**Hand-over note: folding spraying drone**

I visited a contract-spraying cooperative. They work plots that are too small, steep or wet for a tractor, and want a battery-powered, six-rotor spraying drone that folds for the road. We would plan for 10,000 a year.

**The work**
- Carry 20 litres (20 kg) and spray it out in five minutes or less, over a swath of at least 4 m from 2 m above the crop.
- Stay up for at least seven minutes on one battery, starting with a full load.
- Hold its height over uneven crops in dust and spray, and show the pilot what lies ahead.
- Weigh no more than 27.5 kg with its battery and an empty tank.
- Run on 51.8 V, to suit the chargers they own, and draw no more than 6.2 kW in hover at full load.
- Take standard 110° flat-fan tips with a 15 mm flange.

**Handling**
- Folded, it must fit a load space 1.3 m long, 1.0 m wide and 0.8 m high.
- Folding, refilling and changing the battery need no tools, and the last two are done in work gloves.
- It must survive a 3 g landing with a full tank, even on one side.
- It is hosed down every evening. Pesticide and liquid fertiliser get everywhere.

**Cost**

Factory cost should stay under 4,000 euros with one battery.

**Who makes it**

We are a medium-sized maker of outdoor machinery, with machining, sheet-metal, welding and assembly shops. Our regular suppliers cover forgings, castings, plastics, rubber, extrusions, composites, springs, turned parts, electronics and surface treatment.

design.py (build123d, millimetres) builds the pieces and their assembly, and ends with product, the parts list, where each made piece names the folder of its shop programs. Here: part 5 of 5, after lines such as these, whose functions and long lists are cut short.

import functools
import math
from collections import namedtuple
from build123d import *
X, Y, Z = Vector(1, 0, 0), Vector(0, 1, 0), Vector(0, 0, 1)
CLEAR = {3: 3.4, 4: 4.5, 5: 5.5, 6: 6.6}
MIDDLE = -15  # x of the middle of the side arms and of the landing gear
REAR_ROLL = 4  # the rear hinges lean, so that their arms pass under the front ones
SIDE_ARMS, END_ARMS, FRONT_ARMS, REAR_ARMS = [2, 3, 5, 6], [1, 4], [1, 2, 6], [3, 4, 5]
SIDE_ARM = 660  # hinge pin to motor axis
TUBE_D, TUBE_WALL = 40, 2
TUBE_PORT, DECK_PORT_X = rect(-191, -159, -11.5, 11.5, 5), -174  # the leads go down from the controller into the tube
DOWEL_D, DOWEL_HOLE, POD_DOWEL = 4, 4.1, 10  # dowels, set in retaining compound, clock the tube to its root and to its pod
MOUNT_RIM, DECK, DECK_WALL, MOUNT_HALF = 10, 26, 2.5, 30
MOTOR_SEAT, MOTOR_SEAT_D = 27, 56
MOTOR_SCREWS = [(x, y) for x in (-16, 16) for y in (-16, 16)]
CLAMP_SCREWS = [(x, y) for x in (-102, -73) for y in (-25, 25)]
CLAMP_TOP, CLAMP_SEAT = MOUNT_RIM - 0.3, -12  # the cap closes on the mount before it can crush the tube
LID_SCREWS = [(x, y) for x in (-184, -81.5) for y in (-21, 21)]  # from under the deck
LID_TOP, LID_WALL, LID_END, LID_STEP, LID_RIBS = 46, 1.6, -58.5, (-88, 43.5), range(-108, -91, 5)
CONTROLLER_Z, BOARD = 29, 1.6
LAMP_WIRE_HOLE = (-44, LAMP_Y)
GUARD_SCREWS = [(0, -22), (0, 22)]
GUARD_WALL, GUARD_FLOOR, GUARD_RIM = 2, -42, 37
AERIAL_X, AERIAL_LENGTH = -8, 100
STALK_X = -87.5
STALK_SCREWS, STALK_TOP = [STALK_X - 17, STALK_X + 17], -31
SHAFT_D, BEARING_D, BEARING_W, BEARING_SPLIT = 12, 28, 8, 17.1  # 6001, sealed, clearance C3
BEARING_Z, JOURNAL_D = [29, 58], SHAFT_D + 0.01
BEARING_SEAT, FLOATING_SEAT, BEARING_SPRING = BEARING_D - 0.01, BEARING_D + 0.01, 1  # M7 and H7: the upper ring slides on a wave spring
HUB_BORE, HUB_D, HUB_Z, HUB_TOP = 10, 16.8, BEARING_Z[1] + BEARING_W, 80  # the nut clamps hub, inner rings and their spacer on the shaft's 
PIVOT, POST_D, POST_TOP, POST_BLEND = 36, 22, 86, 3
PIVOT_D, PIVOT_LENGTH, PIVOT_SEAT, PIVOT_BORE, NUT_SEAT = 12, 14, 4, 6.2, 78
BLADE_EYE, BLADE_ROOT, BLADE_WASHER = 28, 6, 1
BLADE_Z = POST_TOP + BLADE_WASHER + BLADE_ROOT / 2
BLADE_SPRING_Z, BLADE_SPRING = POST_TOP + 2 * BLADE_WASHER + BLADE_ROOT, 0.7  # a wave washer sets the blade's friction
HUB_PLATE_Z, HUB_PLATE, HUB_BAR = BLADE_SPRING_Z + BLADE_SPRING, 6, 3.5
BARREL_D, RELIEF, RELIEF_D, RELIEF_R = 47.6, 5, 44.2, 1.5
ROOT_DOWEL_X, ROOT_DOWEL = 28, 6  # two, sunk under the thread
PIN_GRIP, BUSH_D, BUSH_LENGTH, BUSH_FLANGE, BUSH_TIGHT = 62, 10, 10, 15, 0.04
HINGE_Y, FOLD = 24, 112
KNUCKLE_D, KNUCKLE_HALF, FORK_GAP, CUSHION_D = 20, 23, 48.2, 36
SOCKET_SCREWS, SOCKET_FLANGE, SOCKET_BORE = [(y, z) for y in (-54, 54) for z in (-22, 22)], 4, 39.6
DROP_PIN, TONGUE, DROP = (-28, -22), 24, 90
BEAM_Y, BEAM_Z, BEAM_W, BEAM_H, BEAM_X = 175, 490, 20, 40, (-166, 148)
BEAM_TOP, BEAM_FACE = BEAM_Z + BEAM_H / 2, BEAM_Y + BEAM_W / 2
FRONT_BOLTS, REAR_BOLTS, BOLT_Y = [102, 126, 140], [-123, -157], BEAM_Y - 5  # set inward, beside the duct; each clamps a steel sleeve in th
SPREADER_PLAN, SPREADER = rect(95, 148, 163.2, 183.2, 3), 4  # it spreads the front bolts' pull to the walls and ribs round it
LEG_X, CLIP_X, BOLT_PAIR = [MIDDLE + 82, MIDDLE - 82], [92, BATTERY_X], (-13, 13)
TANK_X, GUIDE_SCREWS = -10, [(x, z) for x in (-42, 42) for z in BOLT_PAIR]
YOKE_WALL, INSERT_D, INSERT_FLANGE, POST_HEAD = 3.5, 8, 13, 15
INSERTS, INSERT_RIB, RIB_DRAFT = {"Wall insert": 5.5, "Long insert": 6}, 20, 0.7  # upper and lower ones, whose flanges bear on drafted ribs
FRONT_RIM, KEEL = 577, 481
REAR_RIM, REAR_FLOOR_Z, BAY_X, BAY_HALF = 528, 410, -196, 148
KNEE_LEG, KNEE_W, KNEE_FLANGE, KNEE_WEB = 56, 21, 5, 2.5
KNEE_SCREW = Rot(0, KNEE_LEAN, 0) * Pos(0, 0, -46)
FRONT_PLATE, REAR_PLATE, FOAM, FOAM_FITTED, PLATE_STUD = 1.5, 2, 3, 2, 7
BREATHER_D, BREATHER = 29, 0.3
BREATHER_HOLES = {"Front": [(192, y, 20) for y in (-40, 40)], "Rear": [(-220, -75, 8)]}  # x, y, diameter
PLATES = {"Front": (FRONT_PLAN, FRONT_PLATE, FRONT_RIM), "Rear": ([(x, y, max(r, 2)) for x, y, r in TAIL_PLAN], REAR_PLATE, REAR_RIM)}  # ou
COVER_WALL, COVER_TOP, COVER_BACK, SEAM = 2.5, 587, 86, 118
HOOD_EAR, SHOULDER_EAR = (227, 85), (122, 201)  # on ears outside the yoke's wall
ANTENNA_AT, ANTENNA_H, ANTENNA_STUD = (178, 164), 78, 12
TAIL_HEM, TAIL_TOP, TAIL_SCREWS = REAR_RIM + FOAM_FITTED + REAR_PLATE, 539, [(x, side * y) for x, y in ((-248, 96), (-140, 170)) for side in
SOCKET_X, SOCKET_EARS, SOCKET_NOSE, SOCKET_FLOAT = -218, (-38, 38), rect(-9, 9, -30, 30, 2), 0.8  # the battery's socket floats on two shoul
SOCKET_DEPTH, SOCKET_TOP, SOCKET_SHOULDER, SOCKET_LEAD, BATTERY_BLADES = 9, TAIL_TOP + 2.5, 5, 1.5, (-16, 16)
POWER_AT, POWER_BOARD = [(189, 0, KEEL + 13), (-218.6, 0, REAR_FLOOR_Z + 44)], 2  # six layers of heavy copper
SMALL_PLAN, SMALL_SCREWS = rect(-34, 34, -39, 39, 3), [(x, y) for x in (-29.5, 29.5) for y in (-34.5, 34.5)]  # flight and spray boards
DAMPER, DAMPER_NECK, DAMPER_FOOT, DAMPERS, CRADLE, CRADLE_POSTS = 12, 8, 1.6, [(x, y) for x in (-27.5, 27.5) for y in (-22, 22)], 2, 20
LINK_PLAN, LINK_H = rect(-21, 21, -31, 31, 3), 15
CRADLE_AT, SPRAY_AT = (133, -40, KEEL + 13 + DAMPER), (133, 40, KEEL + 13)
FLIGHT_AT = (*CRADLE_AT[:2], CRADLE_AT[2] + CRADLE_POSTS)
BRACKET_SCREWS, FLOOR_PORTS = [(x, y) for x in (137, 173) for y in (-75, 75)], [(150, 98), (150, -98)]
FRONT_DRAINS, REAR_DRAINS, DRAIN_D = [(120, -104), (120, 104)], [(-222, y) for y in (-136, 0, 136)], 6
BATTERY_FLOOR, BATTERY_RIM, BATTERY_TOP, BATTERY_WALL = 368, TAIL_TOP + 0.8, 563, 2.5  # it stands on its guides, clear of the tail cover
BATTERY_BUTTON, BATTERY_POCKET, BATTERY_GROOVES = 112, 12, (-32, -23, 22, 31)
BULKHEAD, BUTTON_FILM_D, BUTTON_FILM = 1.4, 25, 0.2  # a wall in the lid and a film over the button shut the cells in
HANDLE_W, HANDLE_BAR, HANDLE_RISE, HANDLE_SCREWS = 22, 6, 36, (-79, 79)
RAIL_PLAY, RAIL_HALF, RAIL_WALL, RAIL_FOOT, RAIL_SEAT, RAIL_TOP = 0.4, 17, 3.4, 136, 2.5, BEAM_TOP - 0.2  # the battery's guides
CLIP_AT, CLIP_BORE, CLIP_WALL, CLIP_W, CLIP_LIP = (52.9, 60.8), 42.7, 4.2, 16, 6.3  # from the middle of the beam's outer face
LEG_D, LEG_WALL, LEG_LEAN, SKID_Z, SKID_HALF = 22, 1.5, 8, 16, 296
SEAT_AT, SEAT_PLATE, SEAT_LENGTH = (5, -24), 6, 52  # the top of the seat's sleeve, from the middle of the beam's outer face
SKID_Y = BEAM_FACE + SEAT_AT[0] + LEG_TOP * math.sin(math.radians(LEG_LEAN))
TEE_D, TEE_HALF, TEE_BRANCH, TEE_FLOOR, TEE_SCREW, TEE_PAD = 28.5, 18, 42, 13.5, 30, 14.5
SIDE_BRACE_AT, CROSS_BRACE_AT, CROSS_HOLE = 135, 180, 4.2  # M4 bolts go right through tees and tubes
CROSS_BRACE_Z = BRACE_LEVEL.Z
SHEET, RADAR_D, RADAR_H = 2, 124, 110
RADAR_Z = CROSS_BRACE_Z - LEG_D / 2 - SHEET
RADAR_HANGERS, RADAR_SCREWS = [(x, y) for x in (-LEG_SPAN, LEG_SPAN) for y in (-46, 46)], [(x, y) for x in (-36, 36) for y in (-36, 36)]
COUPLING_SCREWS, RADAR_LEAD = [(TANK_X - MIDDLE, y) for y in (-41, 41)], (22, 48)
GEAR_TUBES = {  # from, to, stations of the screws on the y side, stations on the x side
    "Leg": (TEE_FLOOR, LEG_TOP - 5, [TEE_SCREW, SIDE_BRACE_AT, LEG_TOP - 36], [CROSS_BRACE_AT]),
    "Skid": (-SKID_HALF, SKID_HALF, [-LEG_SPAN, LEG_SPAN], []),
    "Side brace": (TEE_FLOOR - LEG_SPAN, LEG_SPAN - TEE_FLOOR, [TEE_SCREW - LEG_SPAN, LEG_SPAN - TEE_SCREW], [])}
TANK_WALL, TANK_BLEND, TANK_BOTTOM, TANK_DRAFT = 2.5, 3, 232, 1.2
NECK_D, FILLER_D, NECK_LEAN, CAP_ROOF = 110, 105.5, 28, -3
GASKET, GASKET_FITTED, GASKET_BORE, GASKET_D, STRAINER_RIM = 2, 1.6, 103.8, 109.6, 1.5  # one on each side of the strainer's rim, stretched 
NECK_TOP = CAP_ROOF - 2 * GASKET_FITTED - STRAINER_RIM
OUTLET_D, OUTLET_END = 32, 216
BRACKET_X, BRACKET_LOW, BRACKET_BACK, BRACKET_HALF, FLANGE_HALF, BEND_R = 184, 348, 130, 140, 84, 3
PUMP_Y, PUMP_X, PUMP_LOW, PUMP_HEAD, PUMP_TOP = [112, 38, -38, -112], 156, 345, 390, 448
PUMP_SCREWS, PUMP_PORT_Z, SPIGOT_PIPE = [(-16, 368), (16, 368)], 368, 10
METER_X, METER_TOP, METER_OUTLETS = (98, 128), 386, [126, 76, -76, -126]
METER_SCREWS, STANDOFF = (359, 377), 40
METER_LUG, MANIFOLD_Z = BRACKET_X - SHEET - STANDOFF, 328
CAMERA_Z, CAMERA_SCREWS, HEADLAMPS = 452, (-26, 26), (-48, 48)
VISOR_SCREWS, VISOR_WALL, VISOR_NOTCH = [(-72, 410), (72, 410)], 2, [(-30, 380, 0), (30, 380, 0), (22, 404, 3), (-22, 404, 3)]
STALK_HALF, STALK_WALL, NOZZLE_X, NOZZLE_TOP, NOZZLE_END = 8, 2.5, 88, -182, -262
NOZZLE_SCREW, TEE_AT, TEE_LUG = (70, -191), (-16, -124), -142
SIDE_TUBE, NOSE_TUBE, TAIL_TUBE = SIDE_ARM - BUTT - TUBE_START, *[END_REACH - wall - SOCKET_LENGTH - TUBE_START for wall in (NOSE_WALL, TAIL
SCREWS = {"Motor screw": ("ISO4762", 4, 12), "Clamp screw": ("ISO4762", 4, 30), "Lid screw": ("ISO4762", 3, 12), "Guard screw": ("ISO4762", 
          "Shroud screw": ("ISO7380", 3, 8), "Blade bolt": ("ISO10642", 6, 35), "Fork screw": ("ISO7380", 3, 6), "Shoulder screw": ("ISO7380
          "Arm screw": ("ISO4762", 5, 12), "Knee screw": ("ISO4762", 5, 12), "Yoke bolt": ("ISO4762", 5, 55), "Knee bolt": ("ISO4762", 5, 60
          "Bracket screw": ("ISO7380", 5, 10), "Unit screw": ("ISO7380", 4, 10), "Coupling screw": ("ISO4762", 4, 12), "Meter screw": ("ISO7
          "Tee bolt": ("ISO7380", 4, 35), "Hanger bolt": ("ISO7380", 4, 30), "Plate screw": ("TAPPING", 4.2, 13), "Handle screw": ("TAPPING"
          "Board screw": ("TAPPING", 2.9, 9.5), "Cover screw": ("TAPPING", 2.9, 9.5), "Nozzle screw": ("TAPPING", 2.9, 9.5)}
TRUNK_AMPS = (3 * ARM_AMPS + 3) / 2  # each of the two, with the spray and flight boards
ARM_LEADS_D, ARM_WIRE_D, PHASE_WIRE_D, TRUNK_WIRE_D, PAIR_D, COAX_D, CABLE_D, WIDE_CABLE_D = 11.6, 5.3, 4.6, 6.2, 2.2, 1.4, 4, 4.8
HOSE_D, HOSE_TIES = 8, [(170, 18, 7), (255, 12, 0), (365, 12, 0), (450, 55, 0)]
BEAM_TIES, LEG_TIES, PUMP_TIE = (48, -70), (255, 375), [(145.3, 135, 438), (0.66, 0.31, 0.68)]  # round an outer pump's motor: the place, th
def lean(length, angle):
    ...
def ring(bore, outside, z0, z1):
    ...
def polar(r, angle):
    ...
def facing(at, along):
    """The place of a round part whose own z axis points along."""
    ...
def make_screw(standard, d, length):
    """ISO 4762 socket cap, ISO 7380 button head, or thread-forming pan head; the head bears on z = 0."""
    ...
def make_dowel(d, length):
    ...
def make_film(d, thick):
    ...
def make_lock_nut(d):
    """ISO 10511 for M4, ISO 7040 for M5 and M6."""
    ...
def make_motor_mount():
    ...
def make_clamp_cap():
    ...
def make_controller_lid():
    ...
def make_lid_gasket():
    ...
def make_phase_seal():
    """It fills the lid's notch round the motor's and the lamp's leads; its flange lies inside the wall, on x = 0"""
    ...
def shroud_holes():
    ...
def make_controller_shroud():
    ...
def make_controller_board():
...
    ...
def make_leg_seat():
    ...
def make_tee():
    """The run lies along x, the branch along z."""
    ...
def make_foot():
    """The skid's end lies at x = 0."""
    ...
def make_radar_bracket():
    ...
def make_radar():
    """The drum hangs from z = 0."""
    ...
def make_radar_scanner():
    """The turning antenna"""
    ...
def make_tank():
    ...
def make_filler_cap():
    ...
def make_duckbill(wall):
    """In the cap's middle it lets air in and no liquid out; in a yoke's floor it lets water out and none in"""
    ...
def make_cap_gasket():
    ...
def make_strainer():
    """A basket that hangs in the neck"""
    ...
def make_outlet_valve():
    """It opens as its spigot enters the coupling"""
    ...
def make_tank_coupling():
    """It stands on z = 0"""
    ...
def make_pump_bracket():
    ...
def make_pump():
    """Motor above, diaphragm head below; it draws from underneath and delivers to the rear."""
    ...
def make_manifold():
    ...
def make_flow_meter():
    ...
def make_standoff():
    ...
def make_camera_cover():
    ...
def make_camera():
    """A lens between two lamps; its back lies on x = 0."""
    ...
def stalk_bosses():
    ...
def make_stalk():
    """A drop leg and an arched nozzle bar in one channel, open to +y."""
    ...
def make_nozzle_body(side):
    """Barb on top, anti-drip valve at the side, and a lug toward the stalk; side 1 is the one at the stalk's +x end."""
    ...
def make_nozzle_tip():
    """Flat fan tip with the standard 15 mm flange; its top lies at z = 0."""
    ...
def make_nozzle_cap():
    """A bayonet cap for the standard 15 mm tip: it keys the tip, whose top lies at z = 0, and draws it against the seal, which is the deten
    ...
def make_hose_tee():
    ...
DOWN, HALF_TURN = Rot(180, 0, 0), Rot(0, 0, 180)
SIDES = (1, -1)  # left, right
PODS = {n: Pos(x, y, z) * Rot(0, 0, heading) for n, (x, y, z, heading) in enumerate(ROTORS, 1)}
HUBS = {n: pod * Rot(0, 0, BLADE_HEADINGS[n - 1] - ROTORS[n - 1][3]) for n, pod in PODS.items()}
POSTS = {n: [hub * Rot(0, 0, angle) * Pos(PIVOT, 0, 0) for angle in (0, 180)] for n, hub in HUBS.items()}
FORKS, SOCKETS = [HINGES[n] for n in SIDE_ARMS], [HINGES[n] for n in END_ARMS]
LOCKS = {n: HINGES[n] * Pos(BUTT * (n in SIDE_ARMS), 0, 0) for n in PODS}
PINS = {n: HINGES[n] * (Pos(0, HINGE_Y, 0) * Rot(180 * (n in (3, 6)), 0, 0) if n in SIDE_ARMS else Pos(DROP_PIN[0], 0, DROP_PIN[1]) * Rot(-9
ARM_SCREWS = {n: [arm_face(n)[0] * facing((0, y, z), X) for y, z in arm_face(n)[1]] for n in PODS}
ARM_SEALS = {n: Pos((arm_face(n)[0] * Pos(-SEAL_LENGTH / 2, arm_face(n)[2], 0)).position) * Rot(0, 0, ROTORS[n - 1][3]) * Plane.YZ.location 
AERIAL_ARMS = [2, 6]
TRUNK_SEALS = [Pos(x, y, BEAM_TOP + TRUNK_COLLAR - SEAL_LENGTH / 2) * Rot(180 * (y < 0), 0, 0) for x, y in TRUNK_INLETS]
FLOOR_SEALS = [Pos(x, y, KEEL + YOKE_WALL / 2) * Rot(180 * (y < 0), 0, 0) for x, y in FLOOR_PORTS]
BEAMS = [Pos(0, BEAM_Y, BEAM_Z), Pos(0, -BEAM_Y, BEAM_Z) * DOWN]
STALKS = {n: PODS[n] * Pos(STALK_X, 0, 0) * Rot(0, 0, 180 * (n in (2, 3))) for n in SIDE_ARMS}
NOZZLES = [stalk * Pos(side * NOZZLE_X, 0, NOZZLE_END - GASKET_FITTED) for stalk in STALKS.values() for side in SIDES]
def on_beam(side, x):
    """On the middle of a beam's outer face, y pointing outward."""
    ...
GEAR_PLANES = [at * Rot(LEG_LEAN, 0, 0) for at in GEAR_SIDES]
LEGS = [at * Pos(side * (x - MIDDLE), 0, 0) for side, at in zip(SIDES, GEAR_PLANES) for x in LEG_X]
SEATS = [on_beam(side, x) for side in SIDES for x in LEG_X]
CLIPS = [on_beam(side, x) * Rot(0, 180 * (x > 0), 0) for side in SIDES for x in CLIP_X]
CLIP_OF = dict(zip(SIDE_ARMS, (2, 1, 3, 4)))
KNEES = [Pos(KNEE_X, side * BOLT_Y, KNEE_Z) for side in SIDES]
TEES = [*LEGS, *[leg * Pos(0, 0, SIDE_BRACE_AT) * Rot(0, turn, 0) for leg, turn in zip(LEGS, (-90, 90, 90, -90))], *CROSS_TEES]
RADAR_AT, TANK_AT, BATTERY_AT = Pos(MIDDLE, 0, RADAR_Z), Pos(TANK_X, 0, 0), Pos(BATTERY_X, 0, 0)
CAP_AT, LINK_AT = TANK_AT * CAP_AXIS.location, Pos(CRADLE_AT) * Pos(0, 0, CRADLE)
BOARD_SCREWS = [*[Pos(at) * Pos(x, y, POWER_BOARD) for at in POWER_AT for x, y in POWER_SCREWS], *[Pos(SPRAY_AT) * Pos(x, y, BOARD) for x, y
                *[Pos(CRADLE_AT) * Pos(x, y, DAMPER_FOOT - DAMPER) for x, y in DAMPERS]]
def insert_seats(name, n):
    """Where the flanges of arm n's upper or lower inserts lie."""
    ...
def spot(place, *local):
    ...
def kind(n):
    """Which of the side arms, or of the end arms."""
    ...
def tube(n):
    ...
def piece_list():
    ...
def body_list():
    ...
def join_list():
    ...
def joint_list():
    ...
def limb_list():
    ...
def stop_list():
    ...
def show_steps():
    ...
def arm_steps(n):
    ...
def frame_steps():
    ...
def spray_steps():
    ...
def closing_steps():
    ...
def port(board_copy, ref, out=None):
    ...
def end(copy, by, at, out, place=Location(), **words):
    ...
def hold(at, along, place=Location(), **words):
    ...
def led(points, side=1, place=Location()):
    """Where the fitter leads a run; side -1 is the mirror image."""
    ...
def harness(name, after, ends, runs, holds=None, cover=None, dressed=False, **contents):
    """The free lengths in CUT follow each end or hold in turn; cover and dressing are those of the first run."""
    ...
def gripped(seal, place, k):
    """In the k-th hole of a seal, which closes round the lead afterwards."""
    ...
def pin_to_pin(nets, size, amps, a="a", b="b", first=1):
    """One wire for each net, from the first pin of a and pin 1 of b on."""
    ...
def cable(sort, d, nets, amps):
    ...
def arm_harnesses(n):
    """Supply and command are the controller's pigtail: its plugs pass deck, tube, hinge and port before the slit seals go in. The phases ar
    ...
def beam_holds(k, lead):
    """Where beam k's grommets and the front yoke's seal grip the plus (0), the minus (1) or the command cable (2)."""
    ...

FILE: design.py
def frame_harnesses():
    front, rear, flight, spray, boards = "Power board-1", "Power board-2", "Flight board-1", "Spray board-1", "Flight screw-1"
    under, later = REAR_RIM - SOCKET_DEPTH, {"after": boards}
    listed = [
        harness("Battery bus", boards, {"a": port(rear, "J7") | {"keyed": "label"}, "b": end("Battery socket-1", "JST GH 2", (SOCKET_X - 8, -24, under), -Z, row=[0, 1, 0])},
                [["a", [-231, -24, 474], [-232, -52, 484], [-229, -34, 503], "b"]], cover="twisted", wires=pin_to_pin("CANH CANL", "AWG26", 0.05)),
        harness("Front commands", boards, {"a": port(front, "J6"), "b": port(flight, "J2") | {"keyed": "label"}}, [["a", [200, -56, 530], [182, -32, 552], [165, -21, 546], "b"]], cover="twisted",
                wires=pin_to_pin("CMD_END>CMD1 CMD_LEFT>CMD2 CMD_RIGHT>CMD6 GND", "AWG26", 0.01)),
        harness("Spray supply", boards, {"a": port(front, "J5"), "b": port(spray, "J1")}, [["a", [179, -29, 522], [174, -8, 514], [167, 13, 522], "b"]], wires=pin_to_pin("GND VAUX", "AWG18", 2.6)),
        harness("Flight supply", boards, {"a": port(front, "J15"), "b": port(flight, "J1") | {"keyed": "label"}}, [["a", [177, -46, 535], [166, -29, 558], [152, -10, 552], "b"]], cover="twisted",
                wires=pin_to_pin("GND VFLIGHT", "AWG24", 0.2)),
        harness("Spray bus", boards, {"a": port(spray, "J8"), "b": port(flight, "J8")}, [["a", [104, 19, 535], [110, 6, 552], "b"]], cover="twisted", wires=pin_to_pin("VSPARE GND CANH CANL", "AWG26", 0.7)),
        harness("Link", boards, {"a": port(flight, "J7"), "b": end("Radio link-1", "JST GH 5", (LINK_PLAN[1][0], 0, LINK_H / 2), X, LINK_AT, row=[0, 1, 0], after="Radio link-1")},
                [["a", [150, -79, 544], [165, -84, 536], [171, -68, 519], [168, -45, 516], "b"]], cover="twisted", wires=pin_to_pin("+12V GND LINK_TX LINK_RX", "AWG26", 0.5))]
    trunks = [("VBAT", 2, [(-215, 120, 466), (-210, 136, 487), (-205, 160, 495), (-191, 177, 495)], [(168, 174, 498)], [(184, 154, 538), (187, 134, 524), (190, 117, 503)]),
              ("GND", 15, [(-225, 118, 461), (-214, 136, 471), (-209, 160, 483), (-193, 177, 485)], [(170, 170, 488), (176, 159, 503)], [(175, 144, 537), (176, 128, 521), (178, 117, 503)])]
    for k, (side, name) in enumerate(((1, "left"), (-1, "right")), 1):
        lug = lambda board_copy, ref, size: port(board_copy, ref, [0, side, 0]) | {"by": f"ring M{size}"}
        over = [(152, 122, 560), (156, 60, 568), (158, -12, 568)] if side > 0 else [(152, 122, 556), (158, 82, 561)]
        listed += [
            harness(f"Battery {name}", boards, {"a": lug(rear, f"J{k}", 6), "b": end("Battery socket-1", "ring M6", (SOCKET_X + 7, side * 10, under), (0, side, 0), row=[0, 0, -1])},
                    [["a", *led([(-211, 48, 464), (-212, 70, 488), (-211, 48, 512)], side), "b"]], wires=pin_to_pin("VBAT" if side > 0 else "GND", "AWG4", 120)),
            *[harness(f"Trunk {net} {name}", f"Side beam-{k}", {"a": lug(rear, f"J{ref + k}", 5) | later, "b": lug(front, f"J{ref + k}", 5) | later},
                      [["a", *led(aft, side), "aft", "fore", *led(rise, side), "seal", *led(fore, side), "b"]], beam_holds(k, lead), wires=pin_to_pin(net, "AWG8", TRUNK_AMPS))
              for lead, (net, ref, aft, rise, fore) in enumerate(trunks)],
            harness(f"Rear commands {name}", f"Side beam-{k}", {"a": port(rear, "J14" if side > 0 else "J6") | later, "b": port(flight, "J4" if side > 0 else "J3") | later | {"keyed": "label"}},
                    [["a", *led([(-205, 70, 482), (-215, 100, 500), (-214, 120, 500), (-204, 145, 487), (-193, 171, 490)], side), "aft", "fore", *led([(165, 169, 496)], side), "seal",
                      *led([(164, 152, 541), *over], side), "b"]], beam_holds(k, 2),
                    cables=cable("6x0.08 screened cable", CABLE_D, "CMD_END>CMD4 CMD_LEFT>CMD3 CMD_RIGHT>CMD5 GND" + " CANH CANL" * (side < 0), 0.05)),
            harness(f"Antenna {name}", "Pin nut-6", {"a": port(flight, f"J{k + 4}") | {"exit": [0, side, 0]}, "b": end(f"Antenna-{k}", "U.FL", (ANTENNA_AT[0], side * ANTENNA_AT[1], COVER_TOP - ANTENNA_STUD), -Z, exit=[-1, 0, 0])},
                    [["a", "tape", *led([(100, 96, 544), (122, 118, 550), (130, 152, 556), (152, 164, 570)], side), "b"]],
                    {"tape": hold((94.7, side * 80, 540), Y * side, by="tape", on="Front yoke-1")}, cables=[{"kind": "coax", "d": COAX_D, "from": "a", "to": "b"}])]
    return listed


def unit_harnesses():
    spray, hung, label = "Spray board-1", "Bracket screw-1", {"keyed": "label"}
    floor = lambda side, k: {"floor": gripped(f"Floor seal-{SIDES.index(side) + 1}", FLOOR_SEALS[SIDES.index(side)], k)}
    over = {1: [(151, 70, 522), (155, 86, 540), (157, 102, 520)], 2: [(139, 66, 524), (144, 80, 544), (149, 95, 524)],
            3: [(141, -8, 530), (141, 20, 556), (143, 70, 556), (149, 91, 528)], 4: [(150, -9, 534), (147, 20, 562), (150, 74, 560), (156, 98, 528)]}
    listed = []
    for k, y in enumerate(PUMP_Y, 1):
        side, inner = 1 if y > 0 else -1, abs(y) < FLOOR_PORTS[0][1]
        listed.append(harness(f"Pump {k}", hung, {"a": port(spray, f"J{k + 1}") | label, "b": end(f"Pump-{k}", "lead", (PUMP_X, y, PUMP_TOP), Z)},
                              [["a", *led(over[k], side), "floor", *led([(153, 65, 463)] * inner, side), "b"]], floor(side, int(inner)), cables=cable("2x0.34 cable", CABLE_D, f"VPUMP{k} PUMP{k}", 0.5)))
    ties = {f"leg {k}": hold((0, -LEG_D / 2 - 2.8, at), Z, LEGS[0], tie="Leg-1") for k, at in enumerate(LEG_TIES, 1)}
    return [*listed,
            harness("Flow meter", hung, {"a": port(spray, "J6"), "b": end("Flow meter-1", "lead", (122, 101, METER_TOP), Z)},
                    [["a", [131, 86, 526], "floor", [124, 99, 444], "b"]], floor(1, 2), cables=cable("4x0.14 twisted-pair cable", CABLE_D, "VMETER GND CANH CANL", 0.2)),
            harness("Camera", hung, {"a": port(spray, "J9"), "b": end("Camera-1", "lead", (BRACKET_X, -3.5, CAMERA_Z), -X)},
                    [["a", *led([(123, 8, 530), (128, -20, 556), (132, -72, 556), (142, -97, 526)]), "floor", *led([(134, -82, 462), (130, -34, 459), (152, -6, 453)]), "b"]], floor(-1, 2),
                    cables=cable("3x0.25 cable", CABLE_D, "VCAMERA GND LAMPS", 0.5)),
            harness("Video", hung, {"a": end("Radio link-1", "JST GH 4", (12, LINK_PLAN[0][1], LINK_H / 2), -Y, LINK_AT, row=[1, 0, 0]), "b": end("Camera-1", "lead", (BRACKET_X, 3, CAMERA_Z), -X)},
                    [["a", [147, -97, 508], "floor", *led([(138, -104, 458), (120, -80, 456), (122, -28, 456), (150, 1, 453)]), "b"]], floor(-1, 3),
                    cables=cable("4x0.14 screened twisted-pair cable", WIDE_CABLE_D, "TX+ TX- RX+ RX-", 0.02)),
            harness("Radar", "Tee nut-32", {"a": port(spray, "J7"), "b": end("Radar-1", "M8 4", (*RADAR_LEAD, 0), Z, RADAR_AT), "c": end("Tank coupling-1", "lead", (9.6, 9.6, 194), (1, 1, 0), TANK_AT)},
                    [["a", [110, 62, 532], [128, 92, 544], [147, 106, 520], "floor", [140, 122, 458], [112, 160, 450], [82, 178, 432], "leg 2", "leg 1", [LEG_X[0], 190, 220], "brace", [30, 60, 224], "b"], ["brace", [45, 40, 200], "c"]],
                    ties | floor(1, 3) | {"brace": hold((LEG_X[0], 110, CROSS_BRACE_Z + LEG_D / 2 + 2.8), Y, tie="Cross brace-1")}, "sleeve",
                    wires=[*pin_to_pin("VRADAR GND CANH CANL", "AWG24", 1), *pin_to_pin("VLEVEL LEVEL GND", "AWG26", 0.01, "a", "c", 5)])]


def hose(name, after, a, b, run, holds=None, sort="black PU hose 8x5", d=HOSE_D):
    return harness(name, after, {"a": a, "b": b}, [["a", *run, "b"]], holds, cables=[{"kind": sort, "d": d, "from": "a", "to": "b"}])


def hoses():
    listed = [hose("Suction hose", "Tee nut-32", end("Tank coupling-1", "fitting", (22, 0, RADAR_Z + SHEET + 10), X, TANK_AT), end("Manifold-1", "fitting", (PUMP_X, 0, MANIFOLD_Z - 22), -Z),
                   [[62, 0, 208], [125, 0, 238]], sort="black PU hose 12x8", d=12)]
    for n, outlet in zip((2, 3, 5, 6), METER_OUTLETS):
        k, side, stalk, which = kind(n), math.copysign(1, outlet), STALKS[n], "Front" if n in FRONT_ARMS else "Rear"
        across = lambda dip: Vector(0, *polar(1, -dip if n in (3, 6) else dip - 180))
        arm = {f"arm {j}": hold(X * (at - SIDE_ARM) + across(dip) * ((TUBE_D + HOSE_D) / 2 + 0.1 + lean(10, splay)), X - across(dip) * lean(1, splay), PODS[n], tie=tube(n)) for j, (at, dip, splay) in enumerate(HOSE_TIES, 1)}
        frame = {"pump": hold(*led(PUMP_TIE, side), tie=f"Pump-{k}")} if n in FRONT_ARMS else {
            f"beam {j}": hold((x, side * (BEAM_Y - 3), BEAM_TOP - BEAM_H - HOSE_D / 2 - 0.1), -X, tie=f"Side beam-{SIDES.index(side) + 1}") for j, x in enumerate(BEAM_TIES, 1)}
        colour = "white" if n in FRONT_ARMS else "black"
        rise, loop = {"Front": ([], [(185, 162, 480), (222, 215, 510), (250, 280, 532)]), "Rear": ([(106, 92, 438), (92, 148, 458)], [(-120, 172, 436), (-172, 184, 396), (-222, 222, 394)])}[which]
        listed.append(hose(f"{which} hose {n}", "Bracket screw-1", end("Flow meter-1", "fitting", (METER_X[0] + 12, outlet, METER_TOP + 8), Z), end(f"Hose tee-{k}", "fitting", (0, TEE_AT[0], TEE_AT[1] + 14), Z, stalk),
                           [*led(rise, side), *frame, *led(loop, side), *arm], frame | arm, f"{colour} PU hose 8x5"))
        for out, letter in zip(SIDES, "AB"):
            listed.append(hose(f"Nozzle hose {n}{letter}", f"Nozzle screw-{3 * k}", end(f"Hose tee-{k}", "fitting", (12 * out, *TEE_AT), X * out, stalk),
                               end(f"Nozzle body {letter}-{k}", "fitting", (NOZZLE_X * out, 0, NOZZLE_TOP + 6), Z, stalk), [spot(stalk, 66 * out, -9, -135)], sort=f"{colour} PU hose 6x4", d=6))
    return listed


if __name__ == "__main__":
    def each(piece, places, *locals_):
        """A copy of the piece at each place, or at each local spot of each place."""
        return [place * local * piece for place in places for local in locals_ or [Location()]]

    screw = {name: make_screw(*size) for name, size in SCREWS.items()}
    pods, hubs, stalks, pins, here = PODS.values(), HUBS.values(), STALKS.values(), PINS.values(), [Location()]
    posts = [post for pair in POSTS.values() for post in pair]
    arm_screws = [at for four in ARM_SCREWS.values() for at in four]
    front_bolts, rear_bolts = [[Pos(x, side * BOLT_Y, BEAM_TOP) for x in stations for side in SIDES] for stations in (FRONT_BOLTS, REAR_BOLTS)]
    tee_bolts = [*[tee * facing((0, 0, z), Y) for tee in TEES for z in (0, TEE_SCREW)], *[leg * facing((0, 0, GEAR_TUBES["Leg"][2][-1]), Y) for leg in LEGS]]
    hangers = [RADAR_AT * Pos(x, y, 0) for x, y in RADAR_HANGERS]
    antennas = [Pos(ANTENNA_AT[0], side * ANTENNA_AT[1], COVER_TOP) for side in SIDES]
    squeezed = Pos(0, 0, (GASKET_FITTED - GASKET) / 2)
    frame_nut, tee_nut, floor_insert = make_lock_nut(5), make_lock_nut(4), make_insert(3.4, 4)
    assembly = Compound(children=[
        Location() * make_front_yoke(),  # Front yoke-1
        Location() * make_rear_yoke(),  # Rear yoke-1
        *each(make_side_beam(), BEAMS),  # Side beam
        *each(ring(CLEAR[5], INSERT_D + 0.08, 0, YOKE_WALL), front_bolts + rear_bolts),  # Yoke sleeve
        *each(make_spreader(), [Pos(0, 0, BEAM_TOP + YOKE_WALL)], Location(), Pos(0, 0, SPREADER) * DOWN),  # Spreader
        *each(ring(5.3, 10, 0, 1), rear_bolts, Pos(0, 0, YOKE_WALL)),  # Yoke washer
        *each(screw["Yoke bolt"], front_bolts, Pos(0, 0, YOKE_WALL + SPREADER)),  # Yoke bolt
        *each(screw["Knee bolt"], rear_bolts, Pos(0, 0, YOKE_WALL + 1)),  # Knee bolt
        *each(make_knee(), KNEES),  # Knee
        *each(screw["Knee screw"], KNEES, KNEE_SCREW * facing((KNEE_FLANGE, 0, 0), X)),  # Knee screw
        *each(make_beam_grommet(), BEAMS, Pos(BEAM_X[1], 0, 0), Pos(BEAM_X[0], 0, 0) * Rot(0, 180, 0)),  # Beam grommet
        Pos(0, 0, FRONT_RIM + FOAM_FITTED) * make_plate("Front"),  # Front plate-1
        Pos(0, 0, FRONT_RIM + FOAM_FITTED - FOAM) * make_plate_gasket("Front"),  # Front gasket-1
        Pos(0, 0, REAR_RIM + FOAM_FITTED) * make_plate("Rear"),  # Rear plate-1
        Pos(0, 0, REAR_RIM + FOAM_FITTED - FOAM) * make_plate_gasket("Rear"),  # Rear gasket-1
        *each(screw["Plate screw"], [Pos(x, y, rim + FOAM_FITTED + thick) for name, (_, thick, rim) in PLATES.items() for x, y in plate_screws(name)]),  # Plate screw
        *each(make_film(BREATHER_D, BREATHER), [Pos(x, y, rim + FOAM_FITTED + thick) for name, (_, thick, rim) in PLATES.items() for x, y, _ in BREATHER_HOLES[name]]),  # Breather
        *each(make_duckbill(YOKE_WALL), [Pos(x, y, floor + YOKE_WALL) for drains, floor in ((FRONT_DRAINS, KEEL), (REAR_DRAINS, REAR_FLOOR_Z)) for x, y in drains]),  # Drain valve
        *each(make_seal("Trunk seal"), TRUNK_SEALS),  # Trunk seal
        *each(make_seal("Floor seal"), FLOOR_SEALS),  # Floor seal
        *each(make_tank_guide(), [on_beam(side, TANK_X) for side in SIDES], Pos(0, -BEAM_W, 0) * HALF_TURN),  # Tank guide
        *each(screw["Guide screw"], [on_beam(side, TANK_X) for side in SIDES], *[facing((x, 0, z), Y) for x, z in GUIDE_SCREWS]),  # Guide screw
        *each(make_insert(INSERTS["Wall insert"]), [at for n in PODS for at in insert_seats("Wall insert", n)]),  # Wall insert
        *each(make_insert(INSERTS["Long insert"]), [at for n in PODS for at in insert_seats("Long insert", n)]),  # Long insert
        *each(screw["Arm screw"], arm_screws, Pos(0, 0, SOCKET_FLANGE)),  # Arm screw
        Location() * make_hood(),  # Hood-1
        Location() * make_shoulder(1),  # Left shoulder-1
        Location() * make_shoulder(-1),  # Right shoulder-1
        Location() * make_tail_cover(),  # Tail cover-1
        *each(screw["Cover screw"], [Pos(x, y, COVER_TOP) for x, y in (*front_posts(), *both_sides([SHOULDER_EAR]))]),  # Cover screw
        *each(screw["Cover screw"], [Pos(x, y, FRONT_RIM + COVER_WALL) for x, y in both_sides([HOOD_EAR])]),  # Cover screw
        *each(screw["Cover screw"], [Pos(x, y, TAIL_TOP) for x, y in TAIL_SCREWS]),  # Cover screw
        *each(screw["Shoulder screw"], [Pos(at.position.X, at.position.Y, COVER_TOP) for n in (2, 6) for at in fork_screw_seats(n)]),  # Shoulder screw
        *each(screw["Fork screw"], fork_screw_seats(3) + fork_screw_seats(5)),  # Fork screw
        *each(screw["Visor screw"], [facing((BRACKET_X + VISOR_WALL, y, z), X) for y, z in VISOR_SCREWS]),  # Visor screw
        *each(make_antenna(), antennas),  # Antenna
        *each(make_panel_nut(12, 16), antennas, Pos(0, 0, -COVER_WALL) * DOWN),  # Antenna nut
        *each(make_power_board(), [Pos(at) for at in POWER_AT]),  # Power board
        Pos(FLIGHT_AT) * make_small_board(),  # Flight board-1
        Pos(SPRAY_AT) * make_small_board(),  # Spray board-1
        *each(make_damper(), [Pos(CRADLE_AT)], *[Pos(x, y, -DAMPER) for x, y in DAMPERS]),  # Damper
        Pos(CRADLE_AT) * make_flight_cradle(),  # Flight cradle-1
        LINK_AT * make_radio_link(),  # Radio link-1
        *each(screw["Board screw"], BOARD_SCREWS),  # Board screw
        *each(screw["Flight screw"], [Pos(FLIGHT_AT)], *[Pos(x, y, BOARD) for x, y in SMALL_SCREWS]),  # Flight screw
        Pos(SOCKET_X, 0, 0) * make_battery_socket(),  # Battery socket-1
        *each(make_socket_screw(), [Pos(SOCKET_X, y, REAR_RIM) for y in SOCKET_EARS]),  # Socket screw
        *each(make_battery_guide(), [BATTERY_AT], Location(), HALF_TURN),  # Battery guide
        BATTERY_AT * make_battery_handle(),  # Battery handle-1
        *each(screw["Handle screw"], [BATTERY_AT], *[Pos(0, y, BATTERY_TOP + HANDLE_BAR) for y in HANDLE_SCREWS]),  # Handle screw
        BATTERY_AT * make_battery_case(),  # Battery case-1
        BATTERY_AT * make_battery_lid(),  # Battery lid-1
        BATTERY_AT * make_cell_pack(),  # Cell pack-1
        BATTERY_AT * make_plug_seal(),  # Plug seal-1
        BATTERY_AT * Pos(0, BATTERY_BUTTON, BATTERY_TOP) * make_film(BUTTON_FILM_D, BUTTON_FILM),  # Button film-1

        *each(make_leg_seat(), SEATS),  # Leg seat
        *each(make_arm_clip(), CLIPS),  # Arm clip
        *each(screw["Beam bolt"], SEATS, *[facing((0, SEAT_PLATE, z), Y) for z in BOLT_PAIR]),  # Beam bolt
        *each(screw["Beam bolt"], CLIPS, *[facing((0, CLIP_WALL, z), Y) for z in BOLT_PAIR]),  # Beam bolt
        *each(frame_nut, SEATS + [clip * Pos(0, -RAIL_SEAT * (clip.position.X < 0), 0) for clip in CLIPS], *[Pos(0, -BEAM_W, z) * Rot(90, 0, 0) for z in BOLT_PAIR]),  # Frame nut
        *each(frame_nut, front_bolts, Pos(0, 0, -BEAM_H) * DOWN),  # Frame nut
        *each(frame_nut, rear_bolts, Pos(0, 0, -BEAM_H - KNEE_FLANGE) * DOWN),  # Frame nut
        *each(make_gear_tube("Leg"), LEGS),  # Leg
        *each(make_gear_tube("Skid"), GEAR_PLANES, Rot(0, 90, 0)),  # Skid
        *each(make_gear_tube("Side brace"), GEAR_PLANES, Pos(0, 0, SIDE_BRACE_AT) * Rot(0, 90, 0)),  # Side brace
        *each(make_cross_brace(), [Pos(x, 0, 0) for x in LEG_X]),  # Cross brace
        *each(make_tee(), TEES),  # Tee
        *each(screw["Tee bolt"], tee_bolts, Pos(0, 0, TEE_PAD)),  # Tee bolt
        *each(screw["Hanger bolt"], hangers, DOWN),  # Hanger bolt
        *each(tee_nut, tee_bolts, DOWN * Pos(0, 0, TEE_PAD)),  # Tee nut
        *each(tee_nut, hangers, Pos(0, 0, SHEET + LEG_D)),  # Tee nut
        *each(make_foot(), [Pos(MIDDLE, side * SKID_Y, SKID_Z) for side in SIDES], Pos(SKID_HALF, 0, 0), HALF_TURN * Pos(SKID_HALF, 0, 0)),  # Foot
        RADAR_AT * make_radar_bracket(),  # Radar bracket-1
        RADAR_AT * make_radar(),  # Radar-1
        RADAR_AT * make_radar_scanner(),  # Radar scanner-1

        *each(make_hinge_fork(), FORKS),  # Hinge fork
        *each(make_arm_root(), FORKS),  # Arm root
        *each(make_bush(BUSH_LENGTH), [PINS[n] for n in SIDE_ARMS], Pos(0, 0, KNUCKLE_HALF), DOWN * Pos(0, 0, KNUCKLE_HALF)),  # Hinge bush
        *each(make_knuckle_cushion(), FORKS, Pos(0, HINGE_Y, 0)),  # Knuckle cushion
        *each(make_end_socket(), SOCKETS),  # End socket
        *each(make_drop_buffer(), SOCKETS),  # Drop buffer
        *each(make_end_root(), SOCKETS),  # End root
        *each(make_lock_sleeve(), LOCKS.values()),  # Lock sleeve
        *each(make_bush(BUSH_LENGTH), [PINS[n] for n in END_ARMS], Pos(0, 0, TONGUE / 2 - 1), DOWN * Pos(0, 0, TONGUE / 2 - 1)),  # Hinge bush
        *each(make_shoulder_pin(PIN_GRIP), pins, Pos(0, 0, PIN_GRIP / 2)),  # Hinge pin
        *each(ring(6.4, 12, 0, 1.6), pins, DOWN * Pos(0, 0, PIN_GRIP / 2)),  # Pin washer
        *each(make_lock_nut(6), pins, DOWN * Pos(0, 0, PIN_GRIP / 2 + 1.6)),  # Pin nut
        *each(make_arm_tube(SIDE_TUBE), [PODS[2], PODS[6]]),  # Side tube
        PODS[3] * make_arm_tube(SIDE_TUBE, REAR_ROLL),  # Left rear tube-1
        PODS[5] * make_arm_tube(SIDE_TUBE, -REAR_ROLL),  # Right rear tube-1
        PODS[1] * make_arm_tube(NOSE_TUBE),  # Nose tube-1
        PODS[4] * make_arm_tube(TAIL_TUBE),  # Tail tube-1

        *each(make_dowel(DOWEL_D, ROOT_DOWEL), LOCKS.values(), *[facing((ROOT_DOWEL_X, side * (RELIEF_D / 2 - 0.1), 0), Y * -side) for side in SIDES]),  # Root dowel
        *each(make_dowel(DOWEL_D, POD_DOWEL), pods, Pos(STALK_X, 0, DECK - POD_DOWEL)),  # Pod dowel
        *each(make_seal("Cable seal"), [ARM_SEALS[n] for n in PODS if n not in AERIAL_ARMS]),  # Cable seal
        *each(make_seal("Aerial seal"), [ARM_SEALS[n] for n in AERIAL_ARMS]),  # Aerial seal
        *each(make_seal("Deck seal"), pods, Pos(DECK_PORT_X, 0, DECK - DECK_WALL / 2)),  # Deck seal
        *each(make_phase_seal(), pods, Pos(LID_END - LID_WALL - 0.2, 0, 0)),  # Phase seal
        *each(make_lid_gasket(), pods, Pos(0, 0, DECK)),  # Lid gasket
        *each(make_grommet(), pods, Pos(*LAMP_WIRE_HOLE, 0)),  # Grommet
        *each(make_motor_mount(), pods),  # Motor mount
        *each(make_clamp_cap(), pods),  # Clamp cap
        *each(screw["Clamp screw"], pods, *[Pos(x, y, CLAMP_SEAT) * DOWN for x, y in CLAMP_SCREWS]),  # Clamp screw
        *each(make_heat_pad(), pods),  # Heat pad
        *each(make_controller_board(), pods, Pos(0, 0, CONTROLLER_Z)),  # Controller board
        *each(make_controller_lid(), pods),  # Controller lid
        *each(screw["Lid screw"], pods, *[Pos(x, y, DECK - DECK_WALL) * DOWN for x, y in LID_SCREWS]),  # Lid screw
        *each(make_controller_shroud(), pods),  # Controller shroud
        *each(screw["Shroud screw"], pods, *[facing(Vector(hole.at) + hole.along * 0.14, -hole.along) for hole in shroud_holes()]),  # Shroud screw
        *each(make_pod_guard(), pods),  # Pod guard
        *each(screw["Guard screw"], pods, *[Pos(x, y, MOUNT_RIM - GUARD_WALL) * DOWN for x, y in GUARD_SCREWS]),  # Guard screw
        *each(make_arm_lamp(), pods),  # Arm lamp
        *each(make_aerial(), [PODS[2], PODS[6]], Pos(AERIAL_X, 0, GUARD_FLOOR)),  # Aerial
        *each(make_panel_nut(6, 10), [PODS[2], PODS[6]], Pos(AERIAL_X, 0, GUARD_FLOOR + GUARD_WALL)),  # Aerial nut
        *each(make_motor_base(), pods),  # Motor base
        *each(screw["Motor screw"], pods, *[Pos(x, y, DECK - DECK_WALL) * DOWN for x, y in MOTOR_SCREWS]),  # Motor screw
        *each(make_stator(), pods),  # Stator
        *each(make_bearing_ring(BEARING_D, BEARING_SPLIT + 0.1), pods, *[Pos(0, 0, z) for z in BEARING_Z]),  # Bearing outer
        *each(make_bearing_ring(SHAFT_D, BEARING_SPLIT), hubs, *[Pos(0, 0, z) for z in BEARING_Z]),  # Bearing inner
        *each(ring(SHAFT_D + 0.1, 16, BEARING_Z[0] + BEARING_W, BEARING_Z[1]), hubs),  # Bearing spacer
        *each(ring(23, BEARING_D - 0.4, 0, BEARING_SPRING), pods, Pos(0, 0, BEARING_Z[1] - BEARING_SPRING)),  # Bearing spring
        *each(make_motor_shaft(), hubs),  # Motor shaft
        *each(make_magnet_ring(), hubs),  # Magnet ring
        *each(make_motor_bell(), hubs),  # Motor bell
        *each(make_shaft_nut(), hubs, Pos(0, 0, HUB_TOP)),  # Shaft nut
        *each(make_blade(1), POSTS[1] + POSTS[3] + POSTS[5], Pos(0, 0, BLADE_Z)),  # Blade CCW
        *each(make_blade(-1), POSTS[2] + POSTS[4] + POSTS[6], Pos(0, 0, BLADE_Z)),  # Blade CW
        *each(ring(PIVOT_BORE, PIVOT_D - 0.02, 0, PIVOT_LENGTH), posts, Pos(0, 0, POST_TOP - PIVOT_SEAT)),  # Blade pivot
        *each(ring(PIVOT_D + 0.2, POST_D, 0, BLADE_WASHER), posts, Pos(0, 0, POST_TOP), Pos(0, 0, BLADE_SPRING_Z - BLADE_WASHER)),  # Blade washer
        *each(make_hub_plate(), hubs, Pos(0, 0, HUB_PLATE_Z)),  # Hub plate
        *each(ring(PIVOT_D + 0.3, POST_D, 0, BLADE_SPRING), posts, Pos(0, 0, BLADE_SPRING_Z)),  # Wave washer

        *each(screw["Blade bolt"], posts, Pos(0, 0, HUB_PLATE_Z + HUB_PLATE)),  # Blade bolt
        *each(make_lock_nut(6), posts, Pos(0, 0, NUT_SEAT) * DOWN),  # Blade nut

        TANK_AT * make_tank(),  # Tank-1
        TANK_AT * make_outlet_valve(),  # Outlet valve-1
        CAP_AT * make_filler_cap(),  # Filler cap-1
        *each(make_cap_gasket(), [CAP_AT * Pos(0, 0, z) for z in (CAP_ROOF - GASKET_FITTED, NECK_TOP)], squeezed),  # Cap gasket
        CAP_AT * make_duckbill(-CAP_ROOF),  # Vent valve-1
        CAP_AT * make_strainer(),  # Strainer-1
        Pos(TANK_X, 0, RADAR_Z + SHEET) * make_tank_coupling(),  # Tank coupling-1
        *each(screw["Coupling screw"], [RADAR_AT], *[Pos(x, y, SHEET + 3) for x, y in COUPLING_SCREWS]),  # Coupling screw
        Location() * make_pump_bracket(),  # Pump bracket-1
        *each(floor_insert, here, *[Pos(x, y, KEEL + YOKE_WALL) for x, y in BRACKET_SCREWS]),  # Floor insert
        *each(floor_insert, KNEES, KNEE_SCREW * facing((-YOKE_WALL, 0, 0), -X)),  # Floor insert
        *each(screw["Bracket screw"], here, *[Pos(x, y, KEEL - SHEET) * DOWN for x, y in BRACKET_SCREWS]),  # Bracket screw
        *each(make_pump(), [Pos(PUMP_X, y, 0) for y in PUMP_Y]),  # Pump
        *each(screw["Unit screw"], [Pos(BRACKET_X, y, 0) for y in PUMP_Y], *[facing((0, y, z), X) for y, z in PUMP_SCREWS]),  # Unit screw
        *each(screw["Unit screw"], [*[facing((BRACKET_X - SHEET, y, CAMERA_Z), -X) for y in CAMERA_SCREWS], *[RADAR_AT * Pos(x, y, SHEET) for x, y in RADAR_SCREWS]]),  # Unit screw
        Pos(PUMP_X, 0, MANIFOLD_Z) * make_manifold(),  # Manifold-1
        Location() * make_flow_meter(),  # Flow meter-1
        *each(make_standoff(), [facing((METER_LUG, 0, z), X) for z in METER_SCREWS]),  # Standoff
        *each(screw["Meter screw"], [facing((BRACKET_X, 0, z), X) for z in METER_SCREWS]),  # Meter screw
        Pos(BRACKET_X, 0, CAMERA_Z) * make_camera(),  # Camera-1
        Location() * make_camera_cover(),  # Camera cover-1
        *each(make_stalk(), stalks),  # Stalk
        *each(screw["Stalk screw"], [PODS[n] for n in SIDE_ARMS], *[Pos(x, 0, STALK_TOP - 4) * DOWN for x in STALK_SCREWS]),  # Stalk screw
        *each(make_nozzle_body(1), stalks, Pos(NOZZLE_X, 0, 0)),  # Nozzle body A
        *each(make_nozzle_body(-1), stalks, Pos(-NOZZLE_X, 0, 0)),  # Nozzle body B
        *each(make_hose_tee(), stalks),  # Hose tee
        *each(screw["Nozzle screw"], stalks, *[facing((x, -STALK_HALF - 2.5, z), -Y) for x, z in stalk_bosses()]),  # Nozzle screw
        *each(ring(5, 15, 0, GASKET), NOZZLES, squeezed),  # Nozzle seal
        *each(make_nozzle_tip(), NOZZLES),  # Nozzle tip
        *each(make_nozzle_cap(), NOZZLES),  # Nozzle cap
    ])

    product = {
        "name": "Folding six-rotor crop sprayer, 20 litres",
        "yearly": 10000,
        "balances": True,
        "pieces": piece_list(),
        "bodies": body_list(),
        "joins": join_list(),
        "joints": joint_list(),
        "stops": stop_list(),
        "limbs": limb_list(),
        "followers": [{"joint": f"jaw {n}", "between": [f"Arm clip-{k}", tube(n)], "toward": -1} for n, k in CLIP_OF.items()],
        # 75 rpm a volt is 0.127 N m an ampere: 4.4 N m at 35 A, 6 N m at 47 A; 3250 rpm at full thrust
        "drives": [*[{"joint": f"rotor {n}", "by": [f"Stator-{n}", f"Magnet ring-{n}"], "rated": 4.4, "peak": 6, "speed": 19500} for n in PODS],
                   {"joint": "radar scan", "by": ["Radar-1", "Radar scanner-1"], "rated": 0.02, "peak": 0.05, "speed": 5400}],
        "tools": [{"on": "Tank-1", "at": [TANK_X, 0, 450], "payload_kg": 20}],
        # 51.8 V behind a 7 A fuse to the spray board, which switches the four pumps, 0.5 A each, and makes 12 V, 3 A, for radar, flow meter and camera; each outlet has a fuse.
        # 51.8 V behind a 2 A fuse to the flight board, which makes 12 V for itself and the radio link; the spray board's 12 V stands by through a diode.
        # Each motor hangs on the three-phase bridge in its pod, which senses its position from the windings and feeds the arm's lamp.
        # The flight board commands the six bridges through the power boards; battery, spray board, meter and radar share its CAN bus; the level sensor goes to the spray board.
        # The radio link carries commands, telemetry and the camera's view, over the aerials under the two front side pods.
        # Stopping: the battery's button cuts all power, and a bridge that loses its command shuts off.
        "harnesses": [*frame_harnesses(), *[one for n in PODS for one in arm_harnesses(n)], *unit_harnesses(), *hoses()],
        "order": [*frame_steps(), *[step for n in (4, 5, 3, *FRONT_ARMS) for step in arm_steps(n)], *spray_steps(), *closing_steps()],
        "show": show_steps(),
        "spec": {"size": [None, None, 732], "grams": 27500, "volts": 51.8, "watts": 6200,
                 "loads": [*[{"on": f"Motor mount-{n}", "newtons": 132, "way": [0, 0, 1], "at": spot(PODS[n], 0, 0, MOTOR_SEAT)} for n in (1, 2, 3)],
                           {"on": "Tank-1", "newtons": 196, "way": [0, 0, -1], "at": [TANK_X, 0, TANK_BOTTOM]}, {"in": "Tank-1", "bar": 0.04}],  # the tank is vented
                 "flows": [{"of": "water", "bar": 0.04, "in": [TANK_X, 0, OUTLET_END - 5], "out": [PUMP_X, PUMP_Y[0], PUMP_LOW + 5], "bore": 5},
                           {"of": "water", "bar": 3, "in": [PUMP_X - 10, PUMP_Y[0], PUMP_PORT_Z], "out": spot(NOZZLES[0], 0, 0, -3), "bore": 3}]},
    }
